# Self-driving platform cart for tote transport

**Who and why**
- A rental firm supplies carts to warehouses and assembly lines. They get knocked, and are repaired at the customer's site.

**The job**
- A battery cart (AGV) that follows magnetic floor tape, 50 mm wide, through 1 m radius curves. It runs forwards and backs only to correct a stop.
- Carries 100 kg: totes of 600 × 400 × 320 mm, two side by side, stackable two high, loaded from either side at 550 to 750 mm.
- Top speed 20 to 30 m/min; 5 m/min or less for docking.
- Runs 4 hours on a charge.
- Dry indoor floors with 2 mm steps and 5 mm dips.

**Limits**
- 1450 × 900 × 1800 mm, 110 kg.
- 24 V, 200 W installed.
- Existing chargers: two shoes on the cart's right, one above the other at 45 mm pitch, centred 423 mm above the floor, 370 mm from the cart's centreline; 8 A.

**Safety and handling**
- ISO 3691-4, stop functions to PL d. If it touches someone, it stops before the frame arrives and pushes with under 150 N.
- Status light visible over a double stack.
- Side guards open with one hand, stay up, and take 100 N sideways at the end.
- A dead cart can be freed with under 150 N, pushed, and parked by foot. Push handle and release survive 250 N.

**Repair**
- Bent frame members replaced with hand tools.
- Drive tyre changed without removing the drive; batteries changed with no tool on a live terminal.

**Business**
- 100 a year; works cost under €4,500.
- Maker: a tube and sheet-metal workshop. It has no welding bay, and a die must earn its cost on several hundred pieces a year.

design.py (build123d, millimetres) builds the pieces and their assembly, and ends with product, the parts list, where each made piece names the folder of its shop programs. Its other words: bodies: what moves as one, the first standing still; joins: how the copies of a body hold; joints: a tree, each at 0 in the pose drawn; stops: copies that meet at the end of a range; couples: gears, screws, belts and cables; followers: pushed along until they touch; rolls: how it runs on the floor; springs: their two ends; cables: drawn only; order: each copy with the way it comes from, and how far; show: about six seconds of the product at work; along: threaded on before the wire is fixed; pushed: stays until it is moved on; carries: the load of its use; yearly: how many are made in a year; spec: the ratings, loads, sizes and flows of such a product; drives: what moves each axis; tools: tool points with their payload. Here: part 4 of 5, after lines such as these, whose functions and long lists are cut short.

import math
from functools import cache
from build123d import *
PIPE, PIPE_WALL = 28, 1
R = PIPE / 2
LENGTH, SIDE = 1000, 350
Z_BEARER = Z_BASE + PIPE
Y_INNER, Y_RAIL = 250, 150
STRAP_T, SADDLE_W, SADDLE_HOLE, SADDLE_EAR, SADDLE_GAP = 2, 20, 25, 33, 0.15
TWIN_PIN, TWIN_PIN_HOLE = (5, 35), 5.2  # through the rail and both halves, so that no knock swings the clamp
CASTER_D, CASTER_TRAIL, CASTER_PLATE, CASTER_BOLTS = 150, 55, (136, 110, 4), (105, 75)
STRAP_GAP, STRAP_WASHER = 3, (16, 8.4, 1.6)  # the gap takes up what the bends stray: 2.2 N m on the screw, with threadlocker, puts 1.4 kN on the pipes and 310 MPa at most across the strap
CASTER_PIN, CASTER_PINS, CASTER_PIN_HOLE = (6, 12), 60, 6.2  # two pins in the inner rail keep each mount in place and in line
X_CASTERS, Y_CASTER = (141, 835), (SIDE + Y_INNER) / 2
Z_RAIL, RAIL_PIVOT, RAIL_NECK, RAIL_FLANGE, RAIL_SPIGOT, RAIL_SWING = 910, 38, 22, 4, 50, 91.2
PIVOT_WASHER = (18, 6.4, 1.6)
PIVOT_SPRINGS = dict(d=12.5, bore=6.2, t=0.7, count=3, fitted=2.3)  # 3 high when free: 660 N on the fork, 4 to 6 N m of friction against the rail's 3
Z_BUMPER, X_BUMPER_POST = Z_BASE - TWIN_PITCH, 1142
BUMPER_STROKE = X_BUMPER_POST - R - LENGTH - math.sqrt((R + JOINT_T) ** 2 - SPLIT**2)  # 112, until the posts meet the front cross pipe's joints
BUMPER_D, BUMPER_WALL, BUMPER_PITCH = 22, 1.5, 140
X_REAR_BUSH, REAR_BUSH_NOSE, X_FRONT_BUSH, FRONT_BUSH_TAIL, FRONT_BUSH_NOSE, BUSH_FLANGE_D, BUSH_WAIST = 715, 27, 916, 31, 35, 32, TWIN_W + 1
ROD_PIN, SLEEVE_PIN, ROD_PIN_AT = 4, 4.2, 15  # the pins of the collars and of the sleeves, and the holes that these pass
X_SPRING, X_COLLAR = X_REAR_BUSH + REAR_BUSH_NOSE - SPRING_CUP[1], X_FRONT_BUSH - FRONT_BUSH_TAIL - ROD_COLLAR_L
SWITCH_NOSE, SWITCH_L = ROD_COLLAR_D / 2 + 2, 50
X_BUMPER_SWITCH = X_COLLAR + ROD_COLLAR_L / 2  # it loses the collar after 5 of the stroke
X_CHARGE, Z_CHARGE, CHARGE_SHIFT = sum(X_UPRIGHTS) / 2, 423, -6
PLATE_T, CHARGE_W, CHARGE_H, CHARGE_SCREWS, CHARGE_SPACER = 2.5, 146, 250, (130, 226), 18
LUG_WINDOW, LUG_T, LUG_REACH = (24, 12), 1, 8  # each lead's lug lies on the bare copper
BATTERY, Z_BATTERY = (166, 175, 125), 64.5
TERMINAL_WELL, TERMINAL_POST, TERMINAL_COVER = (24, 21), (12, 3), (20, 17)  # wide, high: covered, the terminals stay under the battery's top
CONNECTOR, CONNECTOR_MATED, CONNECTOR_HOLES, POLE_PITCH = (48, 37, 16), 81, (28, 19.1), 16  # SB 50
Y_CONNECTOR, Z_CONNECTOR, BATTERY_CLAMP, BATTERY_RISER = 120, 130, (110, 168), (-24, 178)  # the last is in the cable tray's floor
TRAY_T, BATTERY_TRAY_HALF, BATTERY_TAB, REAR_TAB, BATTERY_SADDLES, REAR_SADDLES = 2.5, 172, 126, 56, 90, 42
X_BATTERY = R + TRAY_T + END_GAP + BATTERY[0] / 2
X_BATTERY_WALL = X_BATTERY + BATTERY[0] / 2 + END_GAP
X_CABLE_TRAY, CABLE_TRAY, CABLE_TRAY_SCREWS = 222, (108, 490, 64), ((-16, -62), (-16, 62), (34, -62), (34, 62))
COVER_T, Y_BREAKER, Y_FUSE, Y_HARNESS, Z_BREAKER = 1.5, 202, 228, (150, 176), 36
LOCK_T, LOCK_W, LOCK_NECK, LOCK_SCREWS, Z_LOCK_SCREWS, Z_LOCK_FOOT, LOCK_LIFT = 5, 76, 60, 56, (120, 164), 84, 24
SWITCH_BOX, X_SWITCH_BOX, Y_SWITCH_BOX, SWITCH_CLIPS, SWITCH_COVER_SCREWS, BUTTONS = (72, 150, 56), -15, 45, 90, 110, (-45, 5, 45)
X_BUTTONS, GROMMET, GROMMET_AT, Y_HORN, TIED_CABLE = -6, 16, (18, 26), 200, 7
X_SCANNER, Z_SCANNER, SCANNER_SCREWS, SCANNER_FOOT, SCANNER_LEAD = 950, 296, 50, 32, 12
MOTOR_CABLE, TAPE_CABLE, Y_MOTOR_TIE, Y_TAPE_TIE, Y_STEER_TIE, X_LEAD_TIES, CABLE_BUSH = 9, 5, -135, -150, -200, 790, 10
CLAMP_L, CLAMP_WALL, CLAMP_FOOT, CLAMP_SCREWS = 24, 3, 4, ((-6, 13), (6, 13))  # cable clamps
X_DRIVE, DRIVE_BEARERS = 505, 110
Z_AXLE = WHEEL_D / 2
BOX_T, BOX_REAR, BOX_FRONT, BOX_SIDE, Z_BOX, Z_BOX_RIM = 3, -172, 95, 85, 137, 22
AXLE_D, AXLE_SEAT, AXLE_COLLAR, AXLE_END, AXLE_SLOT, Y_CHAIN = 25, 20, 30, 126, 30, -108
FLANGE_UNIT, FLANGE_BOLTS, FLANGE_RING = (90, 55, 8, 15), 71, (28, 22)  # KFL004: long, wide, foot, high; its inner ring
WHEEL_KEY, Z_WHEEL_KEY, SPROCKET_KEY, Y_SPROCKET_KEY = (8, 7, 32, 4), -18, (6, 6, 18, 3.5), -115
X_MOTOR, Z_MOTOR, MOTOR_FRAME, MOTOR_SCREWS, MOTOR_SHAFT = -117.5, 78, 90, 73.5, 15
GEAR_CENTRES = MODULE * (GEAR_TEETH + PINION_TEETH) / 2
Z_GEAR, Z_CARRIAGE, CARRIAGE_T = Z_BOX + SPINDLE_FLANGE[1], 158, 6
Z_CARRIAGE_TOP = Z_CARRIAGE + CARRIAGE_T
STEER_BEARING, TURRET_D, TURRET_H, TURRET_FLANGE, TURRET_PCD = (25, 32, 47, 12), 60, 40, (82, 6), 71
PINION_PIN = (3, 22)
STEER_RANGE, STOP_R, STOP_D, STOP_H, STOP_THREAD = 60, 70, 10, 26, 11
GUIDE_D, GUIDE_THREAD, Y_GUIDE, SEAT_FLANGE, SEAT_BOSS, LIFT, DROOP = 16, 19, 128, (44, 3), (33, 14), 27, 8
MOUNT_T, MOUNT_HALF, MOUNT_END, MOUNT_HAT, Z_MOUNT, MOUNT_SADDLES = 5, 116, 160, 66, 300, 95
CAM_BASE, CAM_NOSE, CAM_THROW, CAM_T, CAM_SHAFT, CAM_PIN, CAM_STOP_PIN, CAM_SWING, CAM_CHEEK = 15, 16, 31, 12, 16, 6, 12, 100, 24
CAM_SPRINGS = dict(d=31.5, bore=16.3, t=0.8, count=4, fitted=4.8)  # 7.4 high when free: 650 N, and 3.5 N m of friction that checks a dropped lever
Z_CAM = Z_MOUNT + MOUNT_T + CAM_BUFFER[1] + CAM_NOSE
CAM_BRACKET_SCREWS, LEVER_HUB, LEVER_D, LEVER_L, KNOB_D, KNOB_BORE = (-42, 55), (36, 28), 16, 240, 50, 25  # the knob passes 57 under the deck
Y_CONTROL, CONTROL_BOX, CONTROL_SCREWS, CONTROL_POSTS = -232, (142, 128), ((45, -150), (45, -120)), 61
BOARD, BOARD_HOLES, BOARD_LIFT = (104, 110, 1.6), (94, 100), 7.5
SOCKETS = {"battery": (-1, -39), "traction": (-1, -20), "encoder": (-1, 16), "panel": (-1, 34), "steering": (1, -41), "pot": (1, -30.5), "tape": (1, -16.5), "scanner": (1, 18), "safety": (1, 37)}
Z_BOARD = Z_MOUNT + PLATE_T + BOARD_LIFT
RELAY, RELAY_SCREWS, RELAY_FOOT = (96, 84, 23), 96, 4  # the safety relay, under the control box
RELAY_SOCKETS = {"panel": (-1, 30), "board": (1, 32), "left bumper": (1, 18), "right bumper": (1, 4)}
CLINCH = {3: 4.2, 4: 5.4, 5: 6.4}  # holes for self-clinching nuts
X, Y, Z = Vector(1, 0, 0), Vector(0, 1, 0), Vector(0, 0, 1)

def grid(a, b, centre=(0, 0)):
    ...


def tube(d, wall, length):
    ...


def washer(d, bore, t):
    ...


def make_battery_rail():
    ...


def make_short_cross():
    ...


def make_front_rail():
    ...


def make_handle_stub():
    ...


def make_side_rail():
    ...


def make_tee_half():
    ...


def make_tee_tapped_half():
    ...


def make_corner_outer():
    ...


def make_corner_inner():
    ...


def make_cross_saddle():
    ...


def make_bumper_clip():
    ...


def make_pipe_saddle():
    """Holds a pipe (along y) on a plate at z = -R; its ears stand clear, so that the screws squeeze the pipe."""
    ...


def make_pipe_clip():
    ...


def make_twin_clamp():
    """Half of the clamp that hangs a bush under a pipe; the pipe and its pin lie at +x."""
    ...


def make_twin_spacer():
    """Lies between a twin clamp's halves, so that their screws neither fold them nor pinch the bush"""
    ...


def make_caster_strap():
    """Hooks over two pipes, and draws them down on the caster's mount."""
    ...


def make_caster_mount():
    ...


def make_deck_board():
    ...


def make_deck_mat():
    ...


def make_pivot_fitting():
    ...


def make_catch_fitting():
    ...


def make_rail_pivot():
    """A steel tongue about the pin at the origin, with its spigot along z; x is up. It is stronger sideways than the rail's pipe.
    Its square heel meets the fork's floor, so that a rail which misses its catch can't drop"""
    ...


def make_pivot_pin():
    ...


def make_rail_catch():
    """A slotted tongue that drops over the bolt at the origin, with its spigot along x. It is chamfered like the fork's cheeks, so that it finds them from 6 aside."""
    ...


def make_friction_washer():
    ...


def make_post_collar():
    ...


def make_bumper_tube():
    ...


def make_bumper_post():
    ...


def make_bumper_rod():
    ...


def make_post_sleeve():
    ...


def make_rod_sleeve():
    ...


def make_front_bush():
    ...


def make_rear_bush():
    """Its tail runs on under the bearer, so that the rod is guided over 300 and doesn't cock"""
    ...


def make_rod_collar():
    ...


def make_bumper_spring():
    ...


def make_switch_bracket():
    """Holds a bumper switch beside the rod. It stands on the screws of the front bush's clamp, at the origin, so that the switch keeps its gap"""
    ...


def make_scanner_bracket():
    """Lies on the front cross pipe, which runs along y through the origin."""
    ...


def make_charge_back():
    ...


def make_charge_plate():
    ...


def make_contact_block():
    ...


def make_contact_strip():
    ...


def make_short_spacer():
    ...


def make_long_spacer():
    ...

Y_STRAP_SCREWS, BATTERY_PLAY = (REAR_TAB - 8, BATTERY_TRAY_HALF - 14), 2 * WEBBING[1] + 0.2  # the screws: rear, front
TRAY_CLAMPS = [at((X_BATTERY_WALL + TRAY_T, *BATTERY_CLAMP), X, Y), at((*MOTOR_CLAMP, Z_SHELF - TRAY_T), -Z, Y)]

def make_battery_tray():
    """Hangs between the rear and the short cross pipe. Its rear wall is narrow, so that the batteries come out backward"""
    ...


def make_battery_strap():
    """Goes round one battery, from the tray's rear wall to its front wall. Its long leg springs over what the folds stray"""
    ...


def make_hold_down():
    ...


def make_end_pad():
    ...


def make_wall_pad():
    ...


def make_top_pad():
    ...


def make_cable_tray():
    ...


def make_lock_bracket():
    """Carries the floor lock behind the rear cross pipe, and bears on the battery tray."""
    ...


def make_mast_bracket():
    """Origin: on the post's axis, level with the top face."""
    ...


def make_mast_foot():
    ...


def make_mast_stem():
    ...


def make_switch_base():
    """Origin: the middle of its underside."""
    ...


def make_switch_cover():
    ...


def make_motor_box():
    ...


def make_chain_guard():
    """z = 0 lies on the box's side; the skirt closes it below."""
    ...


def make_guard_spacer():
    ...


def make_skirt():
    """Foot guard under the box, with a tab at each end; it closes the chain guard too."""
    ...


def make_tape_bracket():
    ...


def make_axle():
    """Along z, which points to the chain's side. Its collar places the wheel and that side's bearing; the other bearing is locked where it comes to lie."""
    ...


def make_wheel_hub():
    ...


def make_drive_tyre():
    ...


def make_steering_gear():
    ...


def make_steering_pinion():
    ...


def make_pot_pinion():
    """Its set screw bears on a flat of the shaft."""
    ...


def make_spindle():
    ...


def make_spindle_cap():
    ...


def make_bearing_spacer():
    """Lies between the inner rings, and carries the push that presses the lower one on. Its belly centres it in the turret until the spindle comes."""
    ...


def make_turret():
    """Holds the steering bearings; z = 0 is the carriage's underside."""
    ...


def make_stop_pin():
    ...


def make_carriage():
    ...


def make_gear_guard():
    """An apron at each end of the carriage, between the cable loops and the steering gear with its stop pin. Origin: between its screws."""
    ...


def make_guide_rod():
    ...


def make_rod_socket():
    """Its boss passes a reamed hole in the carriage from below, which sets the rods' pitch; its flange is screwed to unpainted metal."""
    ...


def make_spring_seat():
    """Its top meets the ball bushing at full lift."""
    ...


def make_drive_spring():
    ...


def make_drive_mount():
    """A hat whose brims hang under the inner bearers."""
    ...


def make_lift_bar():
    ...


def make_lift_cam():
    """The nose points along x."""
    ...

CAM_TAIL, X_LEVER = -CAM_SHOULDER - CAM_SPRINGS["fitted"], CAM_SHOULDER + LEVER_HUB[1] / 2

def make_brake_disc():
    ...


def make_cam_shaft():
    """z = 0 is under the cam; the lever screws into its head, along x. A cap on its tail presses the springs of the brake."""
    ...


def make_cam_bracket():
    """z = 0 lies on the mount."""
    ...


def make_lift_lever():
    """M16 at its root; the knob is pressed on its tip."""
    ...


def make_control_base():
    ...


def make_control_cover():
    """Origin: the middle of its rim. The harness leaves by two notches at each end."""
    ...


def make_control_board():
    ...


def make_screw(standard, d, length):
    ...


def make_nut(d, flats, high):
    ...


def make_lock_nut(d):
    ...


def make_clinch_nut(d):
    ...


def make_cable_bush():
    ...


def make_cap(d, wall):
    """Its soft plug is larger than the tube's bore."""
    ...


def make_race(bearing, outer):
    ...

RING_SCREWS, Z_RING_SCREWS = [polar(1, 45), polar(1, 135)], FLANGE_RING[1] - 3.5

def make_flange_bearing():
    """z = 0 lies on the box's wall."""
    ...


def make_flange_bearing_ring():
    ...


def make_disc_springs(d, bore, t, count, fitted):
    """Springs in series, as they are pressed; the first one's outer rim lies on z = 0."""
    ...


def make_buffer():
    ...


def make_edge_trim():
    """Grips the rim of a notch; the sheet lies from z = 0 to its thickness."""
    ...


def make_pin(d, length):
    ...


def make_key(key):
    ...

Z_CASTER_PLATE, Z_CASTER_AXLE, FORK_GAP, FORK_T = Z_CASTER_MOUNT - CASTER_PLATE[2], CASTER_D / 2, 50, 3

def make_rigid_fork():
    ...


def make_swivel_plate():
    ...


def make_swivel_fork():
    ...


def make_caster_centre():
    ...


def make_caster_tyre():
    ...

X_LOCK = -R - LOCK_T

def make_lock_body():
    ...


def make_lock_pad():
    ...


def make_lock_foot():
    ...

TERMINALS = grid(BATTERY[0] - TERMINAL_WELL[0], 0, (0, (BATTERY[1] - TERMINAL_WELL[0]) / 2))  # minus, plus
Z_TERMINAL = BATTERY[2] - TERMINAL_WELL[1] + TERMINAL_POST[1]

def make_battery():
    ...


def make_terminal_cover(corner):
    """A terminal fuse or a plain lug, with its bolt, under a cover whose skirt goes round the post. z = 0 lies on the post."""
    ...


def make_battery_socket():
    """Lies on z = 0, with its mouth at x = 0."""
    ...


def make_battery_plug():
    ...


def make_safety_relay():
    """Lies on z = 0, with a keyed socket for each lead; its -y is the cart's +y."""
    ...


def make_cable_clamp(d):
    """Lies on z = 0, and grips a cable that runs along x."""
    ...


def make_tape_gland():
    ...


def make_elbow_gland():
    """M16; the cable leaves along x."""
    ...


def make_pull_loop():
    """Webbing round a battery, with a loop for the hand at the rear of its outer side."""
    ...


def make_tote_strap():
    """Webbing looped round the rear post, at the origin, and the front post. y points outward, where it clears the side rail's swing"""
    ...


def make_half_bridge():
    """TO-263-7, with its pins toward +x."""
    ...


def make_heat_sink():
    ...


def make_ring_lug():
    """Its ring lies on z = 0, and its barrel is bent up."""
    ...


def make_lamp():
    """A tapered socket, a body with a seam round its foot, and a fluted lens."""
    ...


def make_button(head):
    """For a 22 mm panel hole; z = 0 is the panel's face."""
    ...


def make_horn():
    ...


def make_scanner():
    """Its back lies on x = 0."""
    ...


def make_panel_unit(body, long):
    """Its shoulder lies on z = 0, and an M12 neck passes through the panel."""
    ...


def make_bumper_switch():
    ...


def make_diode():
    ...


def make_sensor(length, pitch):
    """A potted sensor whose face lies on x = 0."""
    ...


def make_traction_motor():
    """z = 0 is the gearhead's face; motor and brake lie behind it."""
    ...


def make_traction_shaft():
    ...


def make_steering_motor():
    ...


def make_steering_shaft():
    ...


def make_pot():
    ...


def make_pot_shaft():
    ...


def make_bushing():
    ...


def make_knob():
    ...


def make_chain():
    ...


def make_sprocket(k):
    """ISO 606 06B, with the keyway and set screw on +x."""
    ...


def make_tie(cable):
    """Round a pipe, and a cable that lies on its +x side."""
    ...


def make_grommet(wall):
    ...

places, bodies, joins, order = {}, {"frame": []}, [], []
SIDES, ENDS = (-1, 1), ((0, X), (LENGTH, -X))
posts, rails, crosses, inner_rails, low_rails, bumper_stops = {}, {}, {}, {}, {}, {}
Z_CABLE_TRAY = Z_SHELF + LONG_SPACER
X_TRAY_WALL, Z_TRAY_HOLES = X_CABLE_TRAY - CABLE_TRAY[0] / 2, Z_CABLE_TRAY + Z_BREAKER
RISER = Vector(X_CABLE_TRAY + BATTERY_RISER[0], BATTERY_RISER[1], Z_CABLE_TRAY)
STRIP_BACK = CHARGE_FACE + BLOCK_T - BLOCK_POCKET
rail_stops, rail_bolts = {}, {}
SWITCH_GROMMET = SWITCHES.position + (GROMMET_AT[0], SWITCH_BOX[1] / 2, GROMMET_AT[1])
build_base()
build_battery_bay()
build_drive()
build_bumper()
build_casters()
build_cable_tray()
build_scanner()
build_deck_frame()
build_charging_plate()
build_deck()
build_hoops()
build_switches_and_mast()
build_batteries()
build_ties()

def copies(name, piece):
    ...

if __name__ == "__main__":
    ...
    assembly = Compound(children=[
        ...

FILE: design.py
        *copies("Battery rail", make_battery_rail()),  # Battery rail
        *copies("Short cross", make_short_cross()),  # Short cross
        *copies("Front rail", make_front_rail()),  # Front rail
        *copies("Handle stub", make_handle_stub()),  # Handle stub
        *copies("Side rail", make_side_rail()),  # Side rail
        *copies("Tee half", make_tee_half()),  # Tee half
        *copies("Tee tapped half", make_tee_tapped_half()),  # Tee tapped half
        *copies("Corner outer", make_corner_outer()),  # Corner outer
        *copies("Corner inner", make_corner_inner()),  # Corner inner
        *copies("Cross saddle", make_cross_saddle()),  # Cross saddle
        *copies("Bumper clip", make_bumper_clip()),  # Bumper clip
        *copies("Pipe saddle", make_pipe_saddle()),  # Pipe saddle
        *copies("Pipe clip", make_pipe_clip()),  # Pipe clip
        *copies("Twin clamp", make_twin_clamp()),  # Twin clamp
        *copies("Twin spacer", make_twin_spacer()),  # Twin spacer
        *copies("Caster strap", make_caster_strap()),  # Caster strap
        *copies("Caster mount", make_caster_mount()),  # Caster mount
        *copies("Deck board", make_deck_board()),  # Deck board
        *copies("Deck mat", make_deck_mat()),  # Deck mat
        *copies("Pivot fitting", make_pivot_fitting()),  # Pivot fitting
        *copies("Catch fitting", make_catch_fitting()),  # Catch fitting
        *copies("Rail pivot", make_rail_pivot()),  # Rail pivot
        *copies("Pivot pin", make_pivot_pin()),  # Pivot pin
        *copies("Rail catch", make_rail_catch()),  # Rail catch
        *copies("Friction washer", make_friction_washer()),  # Friction washer
        *copies("Post collar", make_post_collar()),  # Post collar
        *copies("Bumper tube", make_bumper_tube()),  # Bumper tube
        *copies("Bumper post", make_bumper_post()),  # Bumper post
        *copies("Bumper rod", make_bumper_rod()),  # Bumper rod
        *copies("Post sleeve", make_post_sleeve()),  # Post sleeve
        *copies("Rod sleeve", make_rod_sleeve()),  # Rod sleeve
        *copies("Front bush", make_front_bush()),  # Front bush
        *copies("Rear bush", make_rear_bush()),  # Rear bush
        *copies("Rod collar", make_rod_collar()),  # Rod collar
        *copies("Bumper spring", make_bumper_spring()),  # Bumper spring

        *copies("Switch bracket", make_switch_bracket()),  # Switch bracket
        *copies("Scanner bracket", make_scanner_bracket()),  # Scanner bracket
        *copies("Charge back", make_charge_back()),  # Charge back
        *copies("Charge plate", make_charge_plate()),  # Charge plate
        *copies("Contact block", make_contact_block()),  # Contact block
        *copies("Contact strip", make_contact_strip()),  # Contact strip
        *copies("Short spacer", make_short_spacer()),  # Short spacer
        *copies("Long spacer", make_long_spacer()),  # Long spacer
        *copies("Battery tray", make_battery_tray()),  # Battery tray
        *copies("Battery strap", make_battery_strap()),  # Battery strap
        *copies("Hold down", make_hold_down()),  # Hold down
        *copies("End pad", make_end_pad()),  # End pad
        *copies("Wall pad", make_wall_pad()),  # Wall pad
        *copies("Top pad", make_top_pad()),  # Top pad
        *copies("Cable tray", make_cable_tray()),  # Cable tray
        *copies("Lock bracket", make_lock_bracket()),  # Lock bracket
        *copies("Mast bracket", make_mast_bracket()),  # Mast bracket
        *copies("Mast foot", make_mast_foot()),  # Mast foot
        *copies("Mast stem", make_mast_stem()),  # Mast stem
        *copies("Switch base", make_switch_base()),  # Switch base
        *copies("Switch cover", make_switch_cover()),  # Switch cover
        *copies("Motor box", make_motor_box()),  # Motor box
        *copies("Skirt", make_skirt()),  # Skirt
        *copies("Chain guard", make_chain_guard()),  # Chain guard
        *copies("Guard spacer", make_guard_spacer()),  # Guard spacer
        *copies("Tape bracket", make_tape_bracket()),  # Tape bracket
        *copies("Axle", make_axle()),  # Axle
        *copies("Wheel hub", make_wheel_hub()),  # Wheel hub
        *copies("Drive tyre", make_drive_tyre()),  # Drive tyre
        *copies("Steering gear", make_steering_gear()),  # Steering gear
        *copies("Steering pinion", make_steering_pinion()),  # Steering pinion
        *copies("Pot pinion", make_pot_pinion()),  # Pot pinion
        *copies("Spindle", make_spindle()),  # Spindle
        *copies("Spindle cap", make_spindle_cap()),  # Spindle cap
        *copies("Bearing spacer", make_bearing_spacer()),  # Bearing spacer
        *copies("Turret", make_turret()),  # Turret
        *copies("Stop pin", make_stop_pin()),  # Stop pin
        *copies("Carriage", make_carriage()),  # Carriage
        *copies("Gear guard", make_gear_guard()),  # Gear guard
        *copies("Guide rod", make_guide_rod()),  # Guide rod
        *copies("Rod socket", make_rod_socket()),  # Rod socket
        *copies("Spring seat", make_spring_seat()),  # Spring seat
        *copies("Drive spring", make_drive_spring()),  # Drive spring
        *copies("Drive mount", make_drive_mount()),  # Drive mount
        *copies("Lift bar", make_lift_bar()),  # Lift bar
        *copies("Lift cam", make_lift_cam()),  # Lift cam
        *copies("Cam shaft", make_cam_shaft()),  # Cam shaft
        *copies("Brake disc", make_brake_disc()),  # Brake disc
        *copies("Cam bracket", make_cam_bracket()),  # Cam bracket
        *copies("Lift lever", make_lift_lever()),  # Lift lever
        *copies("Control base", make_control_base()),  # Control base
        *copies("Control cover", make_control_cover()),  # Control cover
        *copies("Control board", make_control_board()),  # Control board
        *copies("Button screw M4x22", make_screw("ISO7380", 4, 22)),  # Button screw M4x22
        *copies("Button screw M4x5", make_screw("ISO7380", 4, 5)),  # Button screw M4x5
        *copies("Button screw M4x6", make_screw("ISO7380", 4, 6)),  # Button screw M4x6
        *copies("Button screw M4x8", make_screw("ISO7380", 4, 8)),  # Button screw M4x8
        *copies("Button screw M5x10", make_screw("ISO7380", 5, 10)),  # Button screw M5x10
        *copies("Button screw M5x12", make_screw("ISO7380", 5, 12)),  # Button screw M5x12
        *copies("Button screw M5x30", make_screw("ISO7380", 5, 30)),  # Button screw M5x30
        *copies("Button screw M5x8", make_screw("ISO7380", 5, 8)),  # Button screw M5x8
        *copies("Button screw M8x12", make_screw("ISO7380", 8, 12)),  # Button screw M8x12
        *copies("Pan screw M3x20", make_screw("ISO7045", 3, 20)),  # Pan screw M3x20
        *copies("Pan screw M3x6", make_screw("ISO7045", 3, 6)),  # Pan screw M3x6
        *copies("Set screw M3x6", make_screw("ISO4026", 3, 6)),  # Set screw M3x6
        *copies("Set screw M3x8", make_screw("ISO4026", 3, 8)),  # Set screw M3x8
        *copies("Set screw M4x4", make_screw("ISO4026", 4, 4)),  # Set screw M4x4
        *copies("Set screw M4x5", make_screw("ISO4026", 4, 5)),  # Set screw M4x5
        *copies("Set screw M5x8", make_screw("ISO4026", 5, 8)),  # Set screw M5x8
        *copies("Set screw M6x8", make_screw("ISO4026", 6, 8)),  # Set screw M6x8
        *copies("Socket screw M4x45", make_screw("ISO4762", 4, 45)),  # Socket screw M4x45
        *copies("Socket screw M5x12", make_screw("ISO4762", 5, 12)),  # Socket screw M5x12
        *copies("Socket screw M5x20", make_screw("ISO4762", 5, 20)),  # Socket screw M5x20
        *copies("Socket screw M5x35", make_screw("ISO4762", 5, 35)),  # Socket screw M5x35
        *copies("Socket screw M5x40", make_screw("ISO4762", 5, 40)),  # Socket screw M5x40
        *copies("Socket screw M5x45", make_screw("ISO4762", 5, 45)),  # Socket screw M5x45
        *copies("Socket screw M5x50", make_screw("ISO4762", 5, 50)),  # Socket screw M5x50
        *copies("Socket screw M5x55", make_screw("ISO4762", 5, 55)),  # Socket screw M5x55
        *copies("Socket screw M6x16", make_screw("ISO4762", 6, 16)),  # Socket screw M6x16
        *copies("Socket screw M6x20", make_screw("ISO4762", 6, 20)),  # Socket screw M6x20
        *copies("Socket screw M6x25", make_screw("ISO4762", 6, 25)),  # Socket screw M6x25
        *copies("Socket screw M6x30", make_screw("ISO4762", 6, 30)),  # Socket screw M6x30
        *copies("Socket screw M6x45", make_screw("ISO4762", 6, 45)),  # Socket screw M6x45
        *copies("Socket screw M8x16", make_screw("ISO4762", 8, 16)),  # Socket screw M8x16
        *copies("Socket screw M8x20", make_screw("ISO4762", 8, 20)),  # Socket screw M8x20
        *copies("Socket screw M8x25", make_screw("ISO4762", 8, 25)),  # Socket screw M8x25
        *copies("Tapping screw 4.2x13", make_screw("TAPPING", 4.2, 13)),  # Tapping screw 4.2x13
        *copies("Pipe cap", make_cap(PIPE, PIPE_WALL)),  # Pipe cap
        *copies("Bumper cap", make_cap(BUMPER_D, BUMPER_WALL)),  # Bumper cap
        *copies("Nut M6", make_nut(6, 10, 5.2)),  # Nut M6
        *copies("Lock nut M4", make_lock_nut(4)),  # Lock nut M4
        *copies("Lock nut M5", make_lock_nut(5)),  # Lock nut M5
        *copies("Lock nut M6", make_lock_nut(6)),  # Lock nut M6
        *copies("Lock nut M8", make_lock_nut(8)),  # Lock nut M8
        *copies("Washer M6", washer(*PIVOT_WASHER)),  # Washer M6
        *copies("Washer M8", washer(*STRAP_WASHER)),  # Washer M8
        *copies("Pivot springs", make_disc_springs(**PIVOT_SPRINGS)),  # Pivot springs
        *copies("Cam springs", make_disc_springs(**CAM_SPRINGS)),  # Cam springs
        *copies("Cam buffer", make_buffer()),  # Cam buffer
        *copies("Clinch nut M3", make_clinch_nut(3)),  # Clinch nut M3
        *copies("Clinch nut M4", make_clinch_nut(4)),  # Clinch nut M4
        *copies("Clinch nut M5", make_clinch_nut(5)),  # Clinch nut M5
        *copies("Cable bush", make_cable_bush()),  # Cable bush
        *copies("Motor cable tie", make_tie(MOTOR_CABLE)),  # Motor cable tie
        *copies("Thin nut M12", make_nut(12, 18, 6)),  # Thin nut M12
        *copies("Button nut", make_nut(22, 26, 5)),  # Button nut
        *copies("Flange bearing", make_flange_bearing()),  # Flange bearing
        *copies("Flange bearing ring", make_flange_bearing_ring()),  # Flange bearing ring
        *copies("Bearing 6005 inner", make_race(STEER_BEARING, False)),  # Bearing 6005 inner
        *copies("Bearing 6005 outer", make_race(STEER_BEARING, True)),  # Bearing 6005 outer
        *copies("Dowel 12x50", make_pin(CAM_STOP_PIN, 50)),  # Dowel 12x50
        *copies("Dowel 6x28", make_pin(CAM_PIN, 28)),  # Dowel 6x28
        *copies("Dowel 6x12", make_pin(*CASTER_PIN)),  # Dowel 6x12
        *copies("Dowel 5x35", make_pin(*TWIN_PIN)),  # Dowel 5x35
        *copies("Dowel 4x26", make_pin(ROD_PIN, 26)),  # Dowel 4x26
        *copies("Dowel 3x22", make_pin(*PINION_PIN)),  # Dowel 3x22
        *copies("Wheel key", make_key(WHEEL_KEY)),  # Wheel key
        *copies("Sprocket key", make_key(SPROCKET_KEY)),  # Sprocket key
        *copies("Standoff", tube(4.2, 0.6, PLATE_T + BOARD_LIFT)),  # Standoff
        *copies("Rigid fork", make_rigid_fork()),  # Rigid fork
        *copies("Rigid centre", make_caster_centre()),  # Rigid centre
        *copies("Rigid tyre", make_caster_tyre()),  # Rigid tyre
        *copies("Swivel plate", make_swivel_plate()),  # Swivel plate
        *copies("Swivel fork", make_swivel_fork()),  # Swivel fork
        *copies("Swivel centre", make_caster_centre()),  # Swivel centre
        *copies("Swivel tyre", make_caster_tyre()),  # Swivel tyre
        *copies("Lock body", make_lock_body()),  # Lock body
        *copies("Lock foot", make_lock_foot()),  # Lock foot
        *copies("Lock pad", make_lock_pad()),  # Lock pad
        *copies("Battery", make_battery()),  # Battery
        *copies("Terminal fuse", make_terminal_cover(3)),  # Terminal fuse
        *copies("Terminal boot", make_terminal_cover(8)),  # Terminal boot
        *copies("Battery socket", make_battery_socket()),  # Battery socket
        *copies("Battery plug", make_battery_plug()),  # Battery plug
        *copies("Safety relay", make_safety_relay()),  # Safety relay
        *copies("Pull loop", make_pull_loop()),  # Pull loop
        *copies("Tote strap", make_tote_strap()),  # Tote strap
        *copies("Half bridge", make_half_bridge()),  # Half bridge
        *copies("Heat sink", make_heat_sink()),  # Heat sink
        *copies("Ring lug", make_ring_lug()),  # Ring lug
        *copies("Breaker", make_panel_unit(22, 36)),  # Breaker
        *copies("Fuse holder", make_panel_unit(15, 40)),  # Fuse holder
        *copies("Charge diode", make_diode()),  # Charge diode
        *copies("Lamp", make_lamp()),  # Lamp
        *copies("Horn", make_horn()),  # Horn
        *copies("Stop button", make_button(38)),  # Stop button
        *copies("Start button", make_button(23)),  # Start button
        *copies("Reset button", make_button(23)),  # Reset button
        *copies("Grommet", make_grommet(COVER_T)),  # Grommet
        *copies("Elbow gland", make_elbow_gland()),  # Elbow gland
        *copies("Tape gland", make_tape_gland()),  # Tape gland
        *copies("Gland nut M16", make_nut(16, 24, 8)),  # Gland nut M16
        *copies("Gland nut M12", make_nut(12, 18, 6)),  # Gland nut M12
        *copies("Cable clamp 9", make_cable_clamp(MOTOR_CABLE)),  # Cable clamp 9
        *copies("Cable clamp 5", make_cable_clamp(TAPE_CABLE)),  # Cable clamp 5
        *copies("Edge trim", make_edge_trim()),  # Edge trim
        *copies("Scanner", make_scanner()),  # Scanner
        *copies("Bumper switch", make_bumper_switch()),  # Bumper switch
        *copies("Tape sensor", make_sensor(110, 80)),  # Tape sensor
        *copies("Marker sensor", make_sensor(28, 16)),  # Marker sensor
        *copies("Traction motor", make_traction_motor()),  # Traction motor
        *copies("Traction shaft", make_traction_shaft()),  # Traction shaft
        *copies("Motor sprocket", make_sprocket(0)),  # Motor sprocket
        *copies("Axle sprocket", make_sprocket(1)),  # Axle sprocket
        *copies("Chain", make_chain()),  # Chain
        *copies("Steering motor", make_steering_motor()),  # Steering motor
        *copies("Steering shaft", make_steering_shaft()),  # Steering shaft
        *copies("Potentiometer", make_pot()),  # Potentiometer
        *copies("Pot shaft", make_pot_shaft()),  # Pot shaft
        *copies("Ball bushing", make_bushing()),  # Ball bushing
        *copies("Knob", make_knob()),  # Knob
        *copies("Cable tie", make_tie(TIED_CABLE)),  # Cable tie
    ])


# ---------------------------------------------------------------- the product
MADE = {
    "Post": {"folder": "post", "material": "mild steel S235", "finish": "#b4b4bf paint"},
    "Long rail": {"folder": "long_rail", "material": "mild steel S235", "finish": "#b4b4bf paint"},
    "Inner rail": {"folder": "inner_rail", "material": "mild steel S235", "finish": "#b4b4bf paint"},
    "Cross pipe": {"folder": "cross_pipe", "material": "mild steel S235", "finish": "#b4b4bf paint"},
    "Switch pipe": {"folder": "switch_pipe", "material": "mild steel S235", "finish": "#b4b4bf paint"},
    "Upright": {"folder": "upright", "material": "mild steel S235", "finish": "#b4b4bf paint"},
    "Outer bearer": {"folder": "outer_bearer", "material": "mild steel S235", "finish": "#b4b4bf paint"},
    "Inner bearer": {"folder": "inner_bearer", "material": "mild steel S235", "finish": "#b4b4bf paint"},
    "Battery rail": {"folder": "battery_rail", "material": "mild steel S235", "finish": "#b4b4bf paint"},
    "Short cross": {"folder": "short_cross", "material": "mild steel S235", "finish": "#b4b4bf paint"},
    "Front rail": {"folder": "front_rail", "material": "mild steel S235", "finish": "#b4b4bf paint"},
    "Handle stub": {"folder": "handle_stub", "material": "mild steel S235", "finish": "#b4b4bf paint"},
    "Side rail": {"folder": "side_rail", "material": "mild steel S235", "finish": "#f2c21c paint"},
    "Tee half": {"folder": "tee_half", "material": "steel DC01", "finish": "nickel"},
    "Tee tapped half": {"folder": "tee_tapped_half", "material": "steel DC01", "finish": "nickel"},
    "Corner outer": {"folder": "corner_outer", "material": "steel DC01", "finish": "nickel"},
    "Corner inner": {"folder": "corner_inner", "material": "steel DC01", "finish": "nickel"},
    "Cross saddle": {"folder": "cross_saddle", "material": "steel DC01", "finish": "zinc steel"},
    "Bumper clip": {"folder": "bumper_clip", "material": "steel DC01", "finish": "zinc steel"},
    "Pipe saddle": {"folder": "pipe_saddle", "material": "steel DC01", "finish": "zinc steel"},
    "Pipe clip": {"folder": "pipe_clip", "material": "steel DC01", "finish": "zinc steel"},
    "Twin clamp": {"folder": "twin_clamp", "material": "structural steel S355", "finish": "zinc steel"},
    "Twin spacer": {"folder": "twin_spacer", "material": "aluminium 6061-T6", "finish": "aluminium"},
    "Caster strap": {"folder": "caster_strap", "material": "structural steel S355", "finish": "zinc steel"},
    "Caster mount": {"folder": "caster_mount", "material": "mild steel S235", "finish": "zinc steel"},
    "Deck board": {"folder": "deck_board", "material": "plywood", "finish": "#1d2024 paint"},
    "Deck mat": {"folder": "deck_mat", "material": "rubber NBR", "finish": "#2c7d70 plastic"},
    "Pivot fitting": {"folder": "pivot_fitting", "material": "PA12", "finish": "#17181c paint"},
    "Catch fitting": {"folder": "catch_fitting", "material": "PA12", "finish": "#efac22 paint"},
    "Rail pivot": {"folder": "rail_pivot", "material": "alloy steel 42CrMo4", "finish": "blackened steel"},
    "Pivot pin": {"folder": "pivot_pin", "material": "alloy steel 42CrMo4", "finish": "blackened steel"},
    "Rail catch": {"folder": "rail_catch", "material": "PA12", "finish": "#17181c paint"},
    "Friction washer": {"folder": "friction_washer", "material": "phenolic laminate", "finish": "#5a3a22 plastic"},
    "Post collar": {"folder": "post_collar", "material": "acetal (POM)", "finish": "#f1eee8 plastic"},
    "Bumper tube": {"folder": "bumper_tube", "material": "mild steel S235", "finish": "#f2c21c paint"},
    "Bumper post": {"folder": "bumper_post", "material": "mild steel S235", "finish": "#f2c21c paint"},
    "Bumper rod": {"folder": "bumper_rod", "material": "mild steel S235", "finish": "chrome"},
    "Post sleeve": {"folder": "post_sleeve", "material": "acetal (POM)", "finish": "#f1eee8 plastic"},
    "Rod sleeve": {"folder": "rod_sleeve", "material": "acetal (POM)", "finish": "#f1eee8 plastic"},
    "Front bush": {"folder": "front_bush", "material": "acetal (POM)", "finish": "#f1eee8 plastic"},
    "Rear bush": {"folder": "rear_bush", "material": "acetal (POM)", "finish": "#f1eee8 plastic"},
    "Rod collar": {"folder": "rod_collar", "material": "free-cutting steel 11SMnPb30", "finish": "zinc steel"},
    "Bumper spring": {"folder": "bumper_spring", "material": "stainless steel 304", "finish": "stainless steel"},
    "Switch bracket": {"folder": "switch_bracket", "material": "steel DC01", "finish": "zinc steel"},
    "Scanner bracket": {"folder": "scanner_bracket", "material": "steel DC01", "finish": "zinc steel"},
    "Charge back": {"folder": "charge_back", "material": "steel DC01", "finish": "#aebba8 paint"},
    "Charge plate": {"folder": "charge_plate", "material": "steel DC01", "finish": "#aebba8 paint"},
    "Contact block": {"folder": "contact_block", "material": "acetal (POM)", "finish": "#2a78dc plastic"},
    "Contact strip": {"folder": "contact_strip", "material": "copper", "finish": "copper"},
    "Short spacer": {"folder": "short_spacer", "material": "aluminium 6061-T6", "finish": "aluminium"},
    "Long spacer": {"folder": "long_spacer", "material": "aluminium 6061-T6", "finish": "aluminium"},
    "Battery tray": {"folder": "battery_tray", "material": "steel DC01", "finish": "#55565a paint"},
    "Battery strap": {"folder": "battery_strap", "material": "steel DC01", "finish": "#55565a paint"},
    "Hold down": {"folder": "hold_down", "material": "steel DC01", "finish": "#c4bab2 paint"},
    "End pad": {"folder": "end_pad", "material": "foam", "finish": "black rubber"},
    "Wall pad": {"folder": "wall_pad", "material": "foam", "finish": "black rubber"},
    "Top pad": {"folder": "top_pad", "material": "foam", "finish": "black rubber"},
    "Cable tray": {"folder": "cable_tray", "material": "steel DC01", "finish": "#8d8d94 paint"},
    "Lock bracket": {"folder": "lock_bracket", "material": "mild steel S235", "finish": "zinc steel"},
    "Mast bracket": {"folder": "mast_bracket", "material": "steel DC01", "finish": "#9aa3bd paint"},
    "Mast foot": {"folder": "mast_foot", "material": "aluminium 6061-T6", "finish": "aluminium"},
    "Mast stem": {"folder": "mast_stem", "material": "aluminium 6063-T6", "finish": "white paint"},
    "Switch base": {"folder": "switch_base", "material": "steel DC01", "finish": "#efe9dc paint"},
    "Switch cover": {"folder": "switch_cover", "material": "steel DC01", "finish": "#efe9dc paint"},
    "Motor box": {"folder": "motor_box", "material": "mild steel S235", "finish": "#4a4d52 paint"},
    "Skirt": {"folder": "skirt", "material": "steel DC01", "finish": "#9db0c4 paint"},
    "Chain guard": {"folder": "chain_guard", "material": "steel DC01", "finish": "#9db0c4 paint"},
    "Guard spacer": {"folder": "guard_spacer", "material": "aluminium 6061-T6", "finish": "aluminium"},
    "Tape bracket": {"folder": "tape_bracket", "material": "stainless steel 304", "finish": "stainless steel"},
    "Axle": {"folder": "axle", "material": "steel C45", "finish": "blackened steel"},
    "Wheel hub": {"folder": "wheel_hub", "material": "aluminium 6061-T6", "finish": "aluminium"},
    "Drive tyre": {"folder": "drive_tyre", "material": "rubber NR", "finish": "black rubber"},
    "Steering gear": {"folder": "steering_gear", "material": "steel C45", "finish": "blackened steel"},
    "Steering pinion": {"folder": "steering_pinion", "material": "steel C45", "finish": "blackened steel"},
    "Pot pinion": {"folder": "pot_pinion", "material": "acetal (POM)", "finish": "#f1eee8 plastic"},
    "Spindle": {"folder": "spindle", "material": "steel C45", "finish": "blackened steel"},
    "Spindle cap": {"folder": "spindle_cap", "material": "free-cutting steel 11SMnPb30", "finish": "zinc steel"},
    "Bearing spacer": {"folder": "bearing_spacer", "material": "free-cutting steel 11SMnPb30", "finish": "blackened steel"},
    "Turret": {"folder": "turret", "material": "aluminium 6061-T6", "finish": "aluminium"},
    "Stop pin": {"folder": "stop_pin", "material": "free-cutting steel 11SMnPb30", "finish": "zinc steel"},
    "Carriage": {"folder": "carriage", "material": "mild steel S235", "finish": "zinc steel"},
    "Gear guard": {"folder": "gear_guard", "material": "steel DC01", "finish": "zinc steel"},
    "Guide rod": {"folder": "guide_rod", "material": "steel C45", "finish": "steel"},
    "Rod socket": {"folder": "rod_socket", "material": "steel C45", "finish": "blackened steel"},
    "Spring seat": {"folder": "spring_seat", "material": "acetal (POM)", "finish": "black plastic"},
    "Drive spring": {"folder": "drive_spring", "material": "spring steel", "finish": "blackened steel"},
    "Drive mount": {"folder": "drive_mount", "material": "mild steel S235", "finish": "#85878c paint"},
    "Lift bar": {"folder": "lift_bar", "material": "mild steel S235", "finish": "blackened steel"},
    "Lift cam": {"folder": "lift_cam", "material": "steel C45", "finish": "blackened steel"},
    "Cam shaft": {"folder": "cam_shaft", "material": "alloy steel 42CrMo4", "finish": "blackened steel"},
    "Brake disc": {"folder": "brake_disc", "material": "phenolic laminate", "finish": "#5a3a22 plastic"},
    "Cam bracket": {"folder": "cam_bracket", "material": "mild steel S235", "finish": "zinc steel"},
    "Lift lever": {"folder": "lift_lever", "material": "alloy steel 42CrMo4", "finish": "blackened steel"},
    "Control base": {"folder": "control_base", "material": "steel DC01", "finish": "#4a4d52 paint"},
    "Control cover": {"folder": "control_cover", "material": "steel DC01", "finish": "#4a4d52 paint"},
    "Control board": {"folder": "control_board", "material": "FR4", "finish": "green"},
}
STANDARDS = {"Socket screw": "ISO4762", "Button screw": "ISO7380", "Pan screw": "ISO7045", "Set screw": "ISO4026", "Tapping screw": "TAPPING"}
SCREWS = {name: {"bought": f"{STANDARDS[kind]} {size}", "finish": "zinc steel"} for name in places for kind, _, size in [name.rpartition(" ")] if kind in STANDARDS}


def thread(d, pitch, start, end, male=False):
    return {"male": male, "d": d, "pitch": pitch, "from": list(start), "to": list(end)}


def unit(name, finish, grams, *threads, material="steel"):
    return {"bought": name, "finish": finish, "material": material, "grams": grams, **({"threads": list(threads)} if threads else {})}


RIGID, SWIVEL = "rigid caster, 150 rubber wheel, 200 kg", "swivel caster, 150 rubber wheel, 200 kg"
LOCK = "floor brake (truck lock) with pedal, self-locking toggle and sprung rubber-faced foot, for 150 casters"
FLANGE = "self-aligning flange bearing unit KFL004, bore 20, two bolts"
TRACTION = "DC gear motor 24 V 150 W 3000 rpm, 30:1 spur gearbox, with spring-applied brake 1 N m 24 V 7 W and two-channel Hall encoder"
STEERING = "DC gear motor 24 V 20 W 3000 rpm, 100:1 spur gearbox, 10 shaft with a 3 cross hole"
POT = "potentiometer 10 k, three turns, flatted 6 shaft"
CONNECTOR_PAIR = "keyed two-pole connector pair SB 50, 50 A"
PANEL_THREAD, BUTTON_THREAD = thread(12, 1, (0, 0, 0), (0, 0, 10), True), thread(22, 1, (0, 0, 0), (0, 0, -12), True)
TERMINAL_BOLT = thread(5, 0.8, (0, 0, 0), (0, 0, -8), True)
BOUGHT = {
    "Pipe cap": unit("push-in rubber cap for 28 pipe", "black rubber", 3, material="rubber"),
    "Bumper cap": unit("push-in rubber cap for 22 tube", "black rubber", 2, material="rubber"),
    "Socket screw M5x55": unit("socket cap screw M5 x 55, threaded to the head", "zinc steel", 8, thread(5, 0.8, (0, 0, 0), (0, 0, -55), True)),
    "Nut M6": {"bought": "ISO4032 M6", "finish": "zinc steel"},
    **{f"Lock nut M{d}": {"bought": f"ISO10511 M{d}", "finish": "zinc steel"} for d in (4, 5, 6, 8)},
    "Washer M6": unit("large washer ISO 7093, 6.4 x 18 x 1.6", "blackened steel", 3),
    "Washer M8": {"bought": "ISO7089 M8", "finish": "zinc steel"},
    "Pivot springs": unit("disc springs DIN 2093 A 12.5, three in series", "blackened steel", 1.5),
    "Cam springs": unit("disc springs DIN 2093 C 31.5, four in series", "blackened steel", 14),
    "Cam buffer": {"bought": "FOOT 20x3", "finish": "black rubber"},
    **{f"Clinch nut M{d}": {"bought": f"CLINCH M{d}"} for d in CLINCH},
    "Thin nut M12": {"bought": "ISO4035 M12x1"},
    "Button nut": unit("panel nut M22x1", "black plastic", 2, thread(22, 1, (0, 0, 0), (0, 0, 5)), material="PA6"),
    **{f"Bearing 6005 {ring}": {"bought": "BEARING 6005"} for ring in ("inner", "outer")},
    "Flange bearing": unit(FLANGE, "zinc steel", 125),
    "Flange bearing ring": unit(FLANGE, "steel", 45, *(thread(4, 0.7, *(way * (d / 2) + Z * Z_RING_SCREWS for d in (AXLE_SEAT, FLANGE_RING[0]))) for way in RING_SCREWS)),
    **{f"Dowel {size}": {"bought": f"ISO2338 {size}"} for size in ("12x50", "6x28", "6x12", "5x35", "4x26", "3x22")},
    "Wheel key": unit("parallel key DIN 6885 A 8x7x32", "steel", 13),
    "Sprocket key": unit("parallel key DIN 6885 A 6x6x18", "steel", 5),
    "Standoff": {"bought": "STANDOFF M3x10"},
    "Rigid fork": unit(RIGID, "zinc steel", 850),
    "Rigid centre": unit(RIGID, "zinc steel", 450),
    "Rigid tyre": unit(RIGID, "#26272e rubber", 350, material="rubber"),
    "Swivel plate": unit(SWIVEL, "zinc steel", 650),
    "Swivel fork": unit(SWIVEL, "zinc steel", 600),
    "Swivel centre": unit(SWIVEL, "zinc steel", 450),
    "Swivel tyre": unit(SWIVEL, "#26272e rubber", 350, material="rubber"),
    "Lock body": unit(LOCK, "zinc steel", 650),
    "Lock foot": unit(LOCK, "zinc steel", 520),
    "Lock pad": unit(LOCK, "black rubber", 30, material="rubber"),
    "Battery": unit("sealed lead-acid AGM battery 12 V 26 Ah", "#1e1f22 plastic", 8200, *(thread(5, 0.8, (*spot, Z_TERMINAL), (*spot, Z_TERMINAL - 10)) for spot in TERMINALS), material="ABS"),
    "Terminal fuse": unit("terminal fuse 30 A 58 V DC, breaking 2000 A, with M5 bolt and insulating cover", "#a82018 plastic", 35, TERMINAL_BOLT, material="PA6"),
    "Terminal boot": unit("ring lug for 4 mm2 with M5 bolt and insulating cover", "black plastic", 10, TERMINAL_BOLT, material="PVC"),
    "Battery socket": unit(CONNECTOR_PAIR, "#55565a plastic", 30, material="PC"),
    "Battery plug": unit(CONNECTOR_PAIR, "#55565a plastic", 30, material="PC"),
    "Safety relay": unit("safety relay 24 V 3 W, PL e: three two-channel inputs, monitored reset, two pulse-tested 2 A outputs", "#3a3a40 plastic", 180, material="PA6"),
    "Half bridge": unit("half-bridge chip BTN8982TA, TO-263-7", "black plastic", 2, material="copper"),
    "Heat sink": unit("finned aluminium heat sink 14 x 14 x 10", "aluminium", 3, material="aluminium"),
    "Pull loop": unit("webbing strap 25 with a pull loop", "black plastic", 20, material="fabric"),
    "Tote strap": unit("webbing strap 25 with a magnetic one-hand buckle, and a sliding loop at each end for a 28 pipe", "black plastic", 80, material="fabric"),
    "Ring lug": unit("right-angled ring lug M4 for 2.5 mm2", "tin", 1.5, material="copper"),
    "Breaker": unit("thermal circuit breaker and main switch 15 A 32 V DC", "black plastic", 25, PANEL_THREAD, material="PA6"),
    "Fuse holder": unit("panel fuse holder with fuse 15 A 32 V DC", "black plastic", 15, PANEL_THREAD, material="PA6"),
    "Charge diode": unit("rectifier block 35 A 100 V", "black plastic", 20, material="epoxy"),
    "Lamp": unit("LED signal lamp 24 V 2 W, clear lens, for a 14 pole", "#e6e1e4 plastic", 90, material="PC"),
    "Horn": unit("melody sounder 24 V 2 W", "#3a3a40 plastic", 80, *(thread(5, 0.8, (x, 0, 0), (x, 0, 5)) for x, _ in grid(2 * SADDLE_HOLE, 0)), material="ABS"),
    "Stop button": unit("emergency stop switch 22 mm, latching, two NC contacts 24 V 3 A", "#c0281e plastic", 50, BUTTON_THREAD, material="PA6"),
    "Start button": unit("push button switch 22 mm, NO contact 24 V 3 A", "#1f9048 plastic", 30, BUTTON_THREAD, material="PA6"),
    "Reset button": unit("push button switch 22 mm, NO contact 24 V 3 A, black", "black plastic", 30, BUTTON_THREAD, material="PA6"),
    "Grommet": unit("rubber grommet 16 x 12 for a 1.5 wall", "black rubber", 2, material="rubber"),
    "Elbow gland": unit("elbow cable gland M16x1.5 with strain relief, for 5 to 10", "black plastic", 15, thread(16, 1.5, (0, 0, 0), (0, 0, -12), True), material="PA6"),
    "Tape gland": {"bought": "GLAND M12", "finish": "black plastic"},
    **{f"Gland nut M{d}": {"bought": f"ISO4035 M{d}x1.5"} for d in (12, 16)},
    **{f"Cable clamp {d}": unit(f"rubber-lined cable clamp for {d}, two screws", "black plastic", 5, material="PA6") for d in (MOTOR_CABLE, TAPE_CABLE)},
    "Edge trim": unit("clip-on rubber edge trim for 1.5 sheet, 86 long", "black rubber", 2, material="rubber"),
    "Cable tie": unit("cable tie 4.6 x 200", "black plastic", 1, material="PA6"),
    "Motor cable tie": unit("cable tie 4.6 x 200, round a 9 cable", "black plastic", 1, material="PA6"),
    "Cable bush": unit("rubber cable bush 10 x 6", "black rubber", 1, material="rubber"),
    "Scanner": unit("infrared obstacle scanner 24 V 6 W, with a slow zone output and a stop zone contact", "#8b8785 plastic", 500, *(thread(4, 0.7, (0, y, 0), (10, y, 0)) for y, _ in grid(SCANNER_SCREWS, 0)), material="ABS"),
    "Bumper switch": unit("inductive safety proximity switch M12, PL d, two OSSD outputs, 24 V, 4 mm", "nickel", 30, thread(12, 1, (0, 0, 0), (0, 0, 50), True), material="brass"),
    "Tape sensor": unit("magnetic guide tape sensor 24 V 1 W, 0 to 10 V and tape-present outputs", "black plastic", 120, *(thread(4, 0.7, (0, y, 0), (-10, y, 0)) for y, _ in grid(80, 0)), material="ABS"),
    "Marker sensor": unit("magnetic marker sensor 24 V 0.3 W", "black plastic", 30, *(thread(4, 0.7, (0, y, 0), (-10, y, 0)) for y, _ in grid(16, 0)), material="ABS"),
    "Traction motor": unit(TRACTION, "#2c2d31 paint", 4300, *(thread(6, 1, (x, y, 0), (x, y, -16)) for x, y in grid(MOTOR_SCREWS, MOTOR_SCREWS))),
    "Traction shaft": unit(TRACTION, "steel", 100),
    "Motor sprocket": unit("sprocket 06B 15 teeth, bore 15 with keyway", "steel", 120, thread(5, 0.8, (9.8, 0, 11), (17, 0, 11))),
    "Axle sprocket": unit("sprocket 06B 23 teeth, bore 20 with keyway", "steel", 300, thread(5, 0.8, (12.8, 0, 11), (23, 0, 11))),
    "Chain": unit("roller chain 06B, 44 links", "blackened steel", 170),
    "Steering motor": unit(STEERING, "#2c2d31 paint", 1000),
    "Steering shaft": unit(STEERING, "steel", 25),
    "Potentiometer": unit(POT, "#24489c plastic", 20, thread(10, 0.75, (0, 0, 0), (0, 0, -CARRIAGE_T - 1), True), material="PA6"),
    "Pot shaft": unit(POT, "steel", 5),
    "Ball bushing": unit("flanged linear ball bushing TRF16UU, triple length", "steel", 380),
    "Knob": unit("press-on polyamide ball knob DIN 319 L 50 x 16, with tolerance ring", "black plastic", 70, material="PA6"),
}
MADE["Cam shaft"]["threads"] = [thread(LEVER_D, 2, (-LEVER_HUB[0] / 2, 0, X_LEVER), (LEVER_HUB[0] / 2, 0, X_LEVER))]
MADE["Lift lever"]["threads"] = [thread(LEVER_D, 2, (0, 0, 0), (0, 0, LEVER_HUB[0]), True)]


def hinge(name, on, moves, spot, axis, **more):
    return {"name": name, "type": "hinge", "on": on, "moves": moves, "at": list(spot), "axis": list(axis), **more}


def slide(name, moves, spot, axis, **more):
    return {"name": name, "type": "slide", "on": "frame", "moves": moves, "at": list(spot), "axis": list(axis), **more}


joints = [
    slide("lift", "carriage", (X_DRIVE, 0, Z_MOUNT), Z, range=[-DROOP, LIFT]),  # below 0 only where the floor drops away
    hinge("lever", "frame", "lever", (X_DRIVE, 0, Z_CAM), X, range=[0, CAM_SWING]),
    hinge("steering", "carriage", "motor box", (X_DRIVE, 0, Z_CARRIAGE), Z, range=[-STEER_RANGE, STEER_RANGE]),
    hinge("steering rotor", "carriage", "steering rotor", (X_DRIVE, -GEAR_CENTRES, Z_CARRIAGE_TOP), Z),
    hinge("pot rotor", "carriage", "pot rotor", (X_DRIVE, GEAR_CENTRES, Z_CARRIAGE_TOP), Z),
    hinge("traction", "motor box", "drive wheel", (X_DRIVE, 0, Z_AXLE), Y),
    hinge("traction rotor", "motor box", "traction rotor", (X_DRIVE + X_MOTOR, -BOX_SIDE, Z_MOTOR), Y),
    slide("bumper", "bumper", (X_FRONT_BUSH, -Y_RAIL, Z_BUMPER), -X, range=[0, BUMPER_STROKE]),
    slide("floor lock", "lock foot", (X_LOCK - 13, 0, Z_LOCK_SCREWS[0]), -Z, range=[0, LOCK_LIFT], holds_by=["Lock body-1", "Lock foot-1"]),
]
stops = [
    {"joint": "lift", "at": LIFT, "between": ["Spring seat-1", "Ball bushing-1"]},
    {"joint": "lift", "at": -DROOP, "between": ["Lift bar-1", "Lift cam-1"]},
    {"joint": "lever", "at": 0, "between": ["Lift cam-1", "Cam buffer-1"]},
    {"joint": "lever", "at": CAM_SWING, "between": ["Lift cam-1", "Dowel 12x50-1"]},
    *({"joint": "steering", "at": s * STEER_RANGE, "between": ["Stop pin-1", "Carriage-1"]} for s in SIDES),
    {"joint": "bumper", "at": 0, "between": ["Rod collar-1", "Front bush-1"]},
    {"joint": "bumper", "at": BUMPER_STROKE, "between": ["Post sleeve-1", bumper_stops[-1]]},
]
wheels, springs = [["traction", "Drive tyre-1"]], []
for k, (s, side) in enumerate(zip(SIDES, ("right", "left")), 1):
    rear, front, y = *X_CASTERS, s * Y_CASTER
    joints += [
        hinge(f"rear {side} wheel", "frame", f"rear {side} wheel", (rear, y, Z_CASTER_AXLE), Y),
        hinge(f"{side} swivel", "frame", f"front {side} fork", (front, y, Z_CASTER_PLATE), Z),
        hinge(f"front {side} wheel", f"front {side} fork", f"front {side} wheel", (front - CASTER_TRAIL, y, Z_CASTER_AXLE), Y),
        hinge(f"{side} rail", "frame", f"{side} rail", (RAIL_PIVOT, s * SIDE, Z_RAIL), -Y, range=[0, RAIL_SWING], holds_by=[f"Friction washer-{2 * k}", f"Pivot fitting-{k}"]),
    ]
    stops += [
        {"joint": f"{side} rail", "at": 0, "between": [f"Rail catch-{k}", rail_bolts[s]]},
        {"joint": f"{side} rail", "at": RAIL_SWING, "between": [f"Side rail-{k}", rail_stops[0, s]]},
    ]
    wheels += [[f"rear {side} wheel", f"Rigid tyre-{k}"], [f"front {side} wheel", f"Swivel tyre-{k}"]]
    springs += [
        {"copy": f"Drive spring-{k}", "from": ["carriage", [X_DRIVE, s * Y_GUIDE, Z_CARRIAGE_TOP + SEAT_FLANGE[1]]], "to": ["frame", [X_DRIVE, s * Y_GUIDE, Z_MOUNT - MOUNT_T]]},
        {"copy": f"Bumper spring-{k}", "from": ["frame", [X_SPRING, s * Y_RAIL, Z_BUMPER]], "to": ["bumper", [X_COLLAR, s * Y_RAIL, Z_BUMPER]]},
    ]


def cable(d, finish, *points):
    """A cable through these points, each on the frame unless it names its body first."""
    owners, spots = [p[0] if isinstance(p[0], str) else "frame" for p in points], [Vector(*p[-3:]) for p in points]
    legs = [(b - a).normalized() for a, b in zip(spots, spots[1:])]
    ways = [(a + b).normalized() for a, b in zip(legs[:1] + legs, legs + legs[-1:])]
    return {"d": d, "finish": finish, "through": [[owner, list(spot), list(way)] for owner, spot, way in zip(owners, spots, ways)]}


def plug(name, aside=0):
    """From a socket of the control board straight out through the cover's notch."""
    edge, y = SOCKETS[name]
    return [(X_DRIVE + edge * (BOARD[0] / 2 + out), Y_CONTROL + y + aside, Z_BOARD + BOARD[2] + 4) for out in (0, 12, 22)]


def through_tray(x, y, z=0):
    """Square through a grommet in the cable tray's wall, toward the rear."""
    return [(x + k, y, Z_TRAY_HOLES + z) for k in (7, -7)]

def lane(x, z):
    """Between the rear inner bearer and the drive's mount, from the control box to the far side."""
    return [(x, y, z) for y in (-95, 0, 95)]


def relay_plug(name):
    """From a socket of the safety relay straight out."""
    edge, y = RELAY_SOCKETS[name]
    return [(X_DRIVE + edge * (RELAY[0] / 2 + out), Y_CONTROL + y, Z_MOUNT - RELAY[2] + 6) for out in (2, 12)]


def along(place, *points):
    return [tuple((place * Pos(*p)).position) for p in points]


def through_clamp(place, d, y=0, z=0):
    return along(place, *((s * (CLAMP_L / 2 + out), y, CLAMP_WALL + d / 2 + z) for s, out in ((-1, 4), (-1, 0), (1, 0), (1, 4))))


def steered(points):
    return [("motor box", *p) for p in points]


def bumper_lead(s):
    y = s * (Y_RAIL - SWITCH_NOSE - SWITCH_L)
    along_rail = [(X_BUMPER_SWITCH, y, Z_BUMPER), (X_BUMPER_SWITCH, y - s * 8, Z_BUMPER), (875, s * 62, 178), (865, s * 60, 192), (857, s * 76, 207), (849, s * 112, 222), (828, s * 144, 228), (775, s * 150, 228), (720, s * 150, 234), (675, s * 138, 259), (625, s * 128, 259)]
    if s > 0:
        return [*along_rail, (590, 80, 254), (590, -100, 254), (592, -150, 262), (585, -196, 273), *relay_plug("left bumper")[::-1]]
    return [*along_rail, (602, -150, 280), (596, -190, 278), (582, -222, 282), *relay_plug("right bumper")[::-1]]


BLACK, RED = "black rubber", "#a82018 plastic"
X_POLES, Y_POLES = X_BATTERY_WALL + TRAY_T + CONNECTOR[2] / 2, Y_CONNECTOR - CONNECTOR[0]
Z_POLES, Z_PIGTAIL = [Z_CONNECTOR + z for _, z in grid(0, POLE_PITCH)], Z_BATTERY + Z_TERMINAL + TERMINAL_COVER[1] / 2
X_TRAY_FRONT, X_TIED = X_TRAY_WALL + CABLE_TRAY[0], R + TIED_CABLE / 2
X_BEARER_LEAD = X_DRIVE - DRIVE_BEARERS + X_TIED
X_STRIP, Y_STRIP, Y_DIODE = X_CHARGE + CHARGE_SHIFT - LUG_REACH, R + PLATE_T - SIDE - STRIP_BACK + 10, R + PLATE_T - SIDE + 18
X_KEYS, Y_BOX, Z_LEADS = X_SWITCH_BOX + X_BUTTONS + 10, SWITCH_GROMMET.Y, SWITCH_GROMMET.Z
SPLICE = (SWITCH_GROMMET.X + 2, Y_BOX - 22, Z_LEADS - 1)
SPARE_COIL = [
    (X_CABLE_TRAY + x, y, Z_CABLE_TRAY + 10 + 7.4 * (turn + k / 10))
    for turn in range(6)
    for near, far, w in [(-172 + 24 * turn, 126 - 9 * (turn % 3), 38 - 8 * (turn % 2))]
    for k, (x, y) in enumerate([(w - 3, far - 28), (w, far - 70), (w, near + 70), (w - 3, near + 28), (0, near), (3 - w, near + 28), (-w, near + 70), (-w, far - 70), (3 - w, far - 28), (0, far)])
]


def pigtail(s, front):
    """From a battery's rear or front terminal, round its corner, to its plug."""
    x, y, z = X_BATTERY + TERMINALS[front][0], (BATTERY[1] + BATTERY_PLAY + TERMINAL_COVER[0]) / 2 + TERMINALS[front][1], Z_POLES[front]
    between = [(178, 194, 175), (188, 201, 158), (198, 188, z + 4)] if front else [(39, 195, 180), (58, 201, 178), (110, 198, 170), (158, 204, 146), (189, 200, z + 5)]
    return [(a, s * b, c) for a, b, c in ((x, y, Z_PIGTAIL), (x, y + 8, Z_PIGTAIL), *between, *((X_POLES, Y_POLES + CONNECTOR_MATED + out, z) for out in (14, 0)))]


def riser(u, v):
    """From the clamp on the battery tray up through the cable tray's floor, at this place in the bundle."""
    return [*through_clamp(TRAY_CLAMPS[0], MOTOR_CABLE, -v, u), (RISER.X + 1 + u, RISER.Y - 14 + v, 182 - v), *(tuple(RISER + (u, v, z)) for z in (-12, 8))]


def minus_lead(rise, aside):
    """Through the cable tray to the right-hand battery's socket."""
    along_wall = [(X_POLES + aside, 40, 166), (X_POLES + aside, -45, Z_POLES[1] + 2), (X_POLES + aside / 2, -Y_POLES, Z_POLES[1])]
    return [*through_tray(X_TRAY_FRONT, Y_HARNESS[1] - 1.2 - aside / 2, rise), (220, 174, 262 + rise), *riser(aside, -1.3)[::-1], *along_wall]


def under_bearer(x, tie, d):
    """Through a tie, on the way to a steering loop."""
    return [(x, tie + y, Z_BEARER - R - d / 2 - 0.1) for y in (-10, 10)]


def over_bearer(aside):
    """Through the tie that keeps the suspension's pull off the steering motor's and the potentiometer's plugs."""
    return [(X_DRIVE + DRIVE_BEARERS + aside, Y_STEER_TIE + y, Z_BEARER + R + 2.4) for y in (-12, 10)]


# Rails: BAT, 24 V from two 12 V 26 Ah batteries in series, each behind its own 30 A terminal fuse and 50 A plug (4 mm2), then the 15 A breaker;
#     15 A at the peak (2.5 mm2, 16 A plugs and relays).
#   DRIVE, 24 V, 15 A: BAT behind the stop relays K1 and K2 in series. K1 closes without load, K2 on capacitors that R21 has charged; they open after the bridge is off.
#     At each stop the controller reads the copper between them, and doesn't start again on a welded one.
#   SMALL, 24 V, 2 A: DRIVE behind the 3 A fuse F2, for steering. AUX, 24 V, 1.2 A: BAT behind the 2 A fuse F1. 5 V, 0.1 A: regulator U1.
#   RUN_A, 24 V, 0.1 A, and RUN_B, 24 V, 0.3 A: the two outputs of the safety relay, on J8. RUN_A feeds K2, and enables the traction bridge and the brake's switch Q2;
#     RUN_B feeds K1 and the brake's coil. Either one, falling alone, cuts both motors and closes the brake, whatever the program does.
#   Charging, 29.7 V at the strips, 8 A: diode, 15 A fuse, batteries.
# Stop chain (ISO 3691-4, PL d): the stop button's two contacts and each bumper switch's two outputs have their own inputs on the safety relay, which pulse-tests
#   and compares them. A short or a break in any lead drops both outputs, and only the reset button brings them back.
# Traction motor: full bridge U4, U5, which drives, brakes and reverses it, held to 13 A by comparator U6; its brake: Q2; both from J2.
#   Its encoder: J9. One cable (4 x 1.5 + 4 x 0.14 mm2) carries the three.
# Steering motor (2 A at the peak): bridge U3, from J4. Steering angle: potentiometer, J5. Tape and marker sensors: J6. Scanner, read by the controller: J7.
# Start button, lamp (Q4) and horn (Q5), from J3, and the stop and reset buttons, from the safety relay: the panel cable (12 x 0.25 mm2). No two sockets take the same plug.
# Steering loops: drag-chain cable, stiff enough to carry itself from a clamp on the frame to a gland on the motor box; it bends to no less than 5 diameters.
cables = [
    *(cable(4, RED if front == (s > 0) else BLACK, *pigtail(s, front)) for s in SIDES for front in (0, 1)),
    cable(4, BLACK, *((X_POLES, y, Z_POLES[0]) for y in (-Y_POLES, 0, Y_POLES))),
    cable(4, RED, (X_POLES, Y_POLES, Z_POLES[1]), (X_POLES, Y_POLES - 10, Z_POLES[1] - 2), (X_POLES + 2, 48, 135), (X_POLES + 3, 38, 146), (X_POLES + 2, 45, 159), (X_POLES, 66, 164), *riser(0, 2.4), (207, 179, 251), (228, 173, 250), (246, 181, 250), (246, 196, 255), (229, 200, 262), (X_TRAY_WALL + 37, Y_BREAKER - 4, Z_TRAY_HOLES - 3)),
    cable(4, RED, *plug("battery", 2.6), (419, -265, 308), (418, -245, 291), (422, -200, 270), *lane(429, 240), (428, 150, 250), (402, 182, 262), (355, 180, 264), *through_tray(X_TRAY_FRONT, Y_HARNESS[1] + 2.4, -1.4), (245, 192, 268), (X_TRAY_WALL + 37, Y_BREAKER + 4, Z_TRAY_HOLES + 3)),
    cable(4, BLACK, *plug("battery", -2.6), (415, -269, 307), (412, -245, 288), (417, -200, 267), *lane(423, 240), (422, 148, 256), (402, 176, 265), (355, 174, 265), *minus_lead(-1.4, 2.05)),
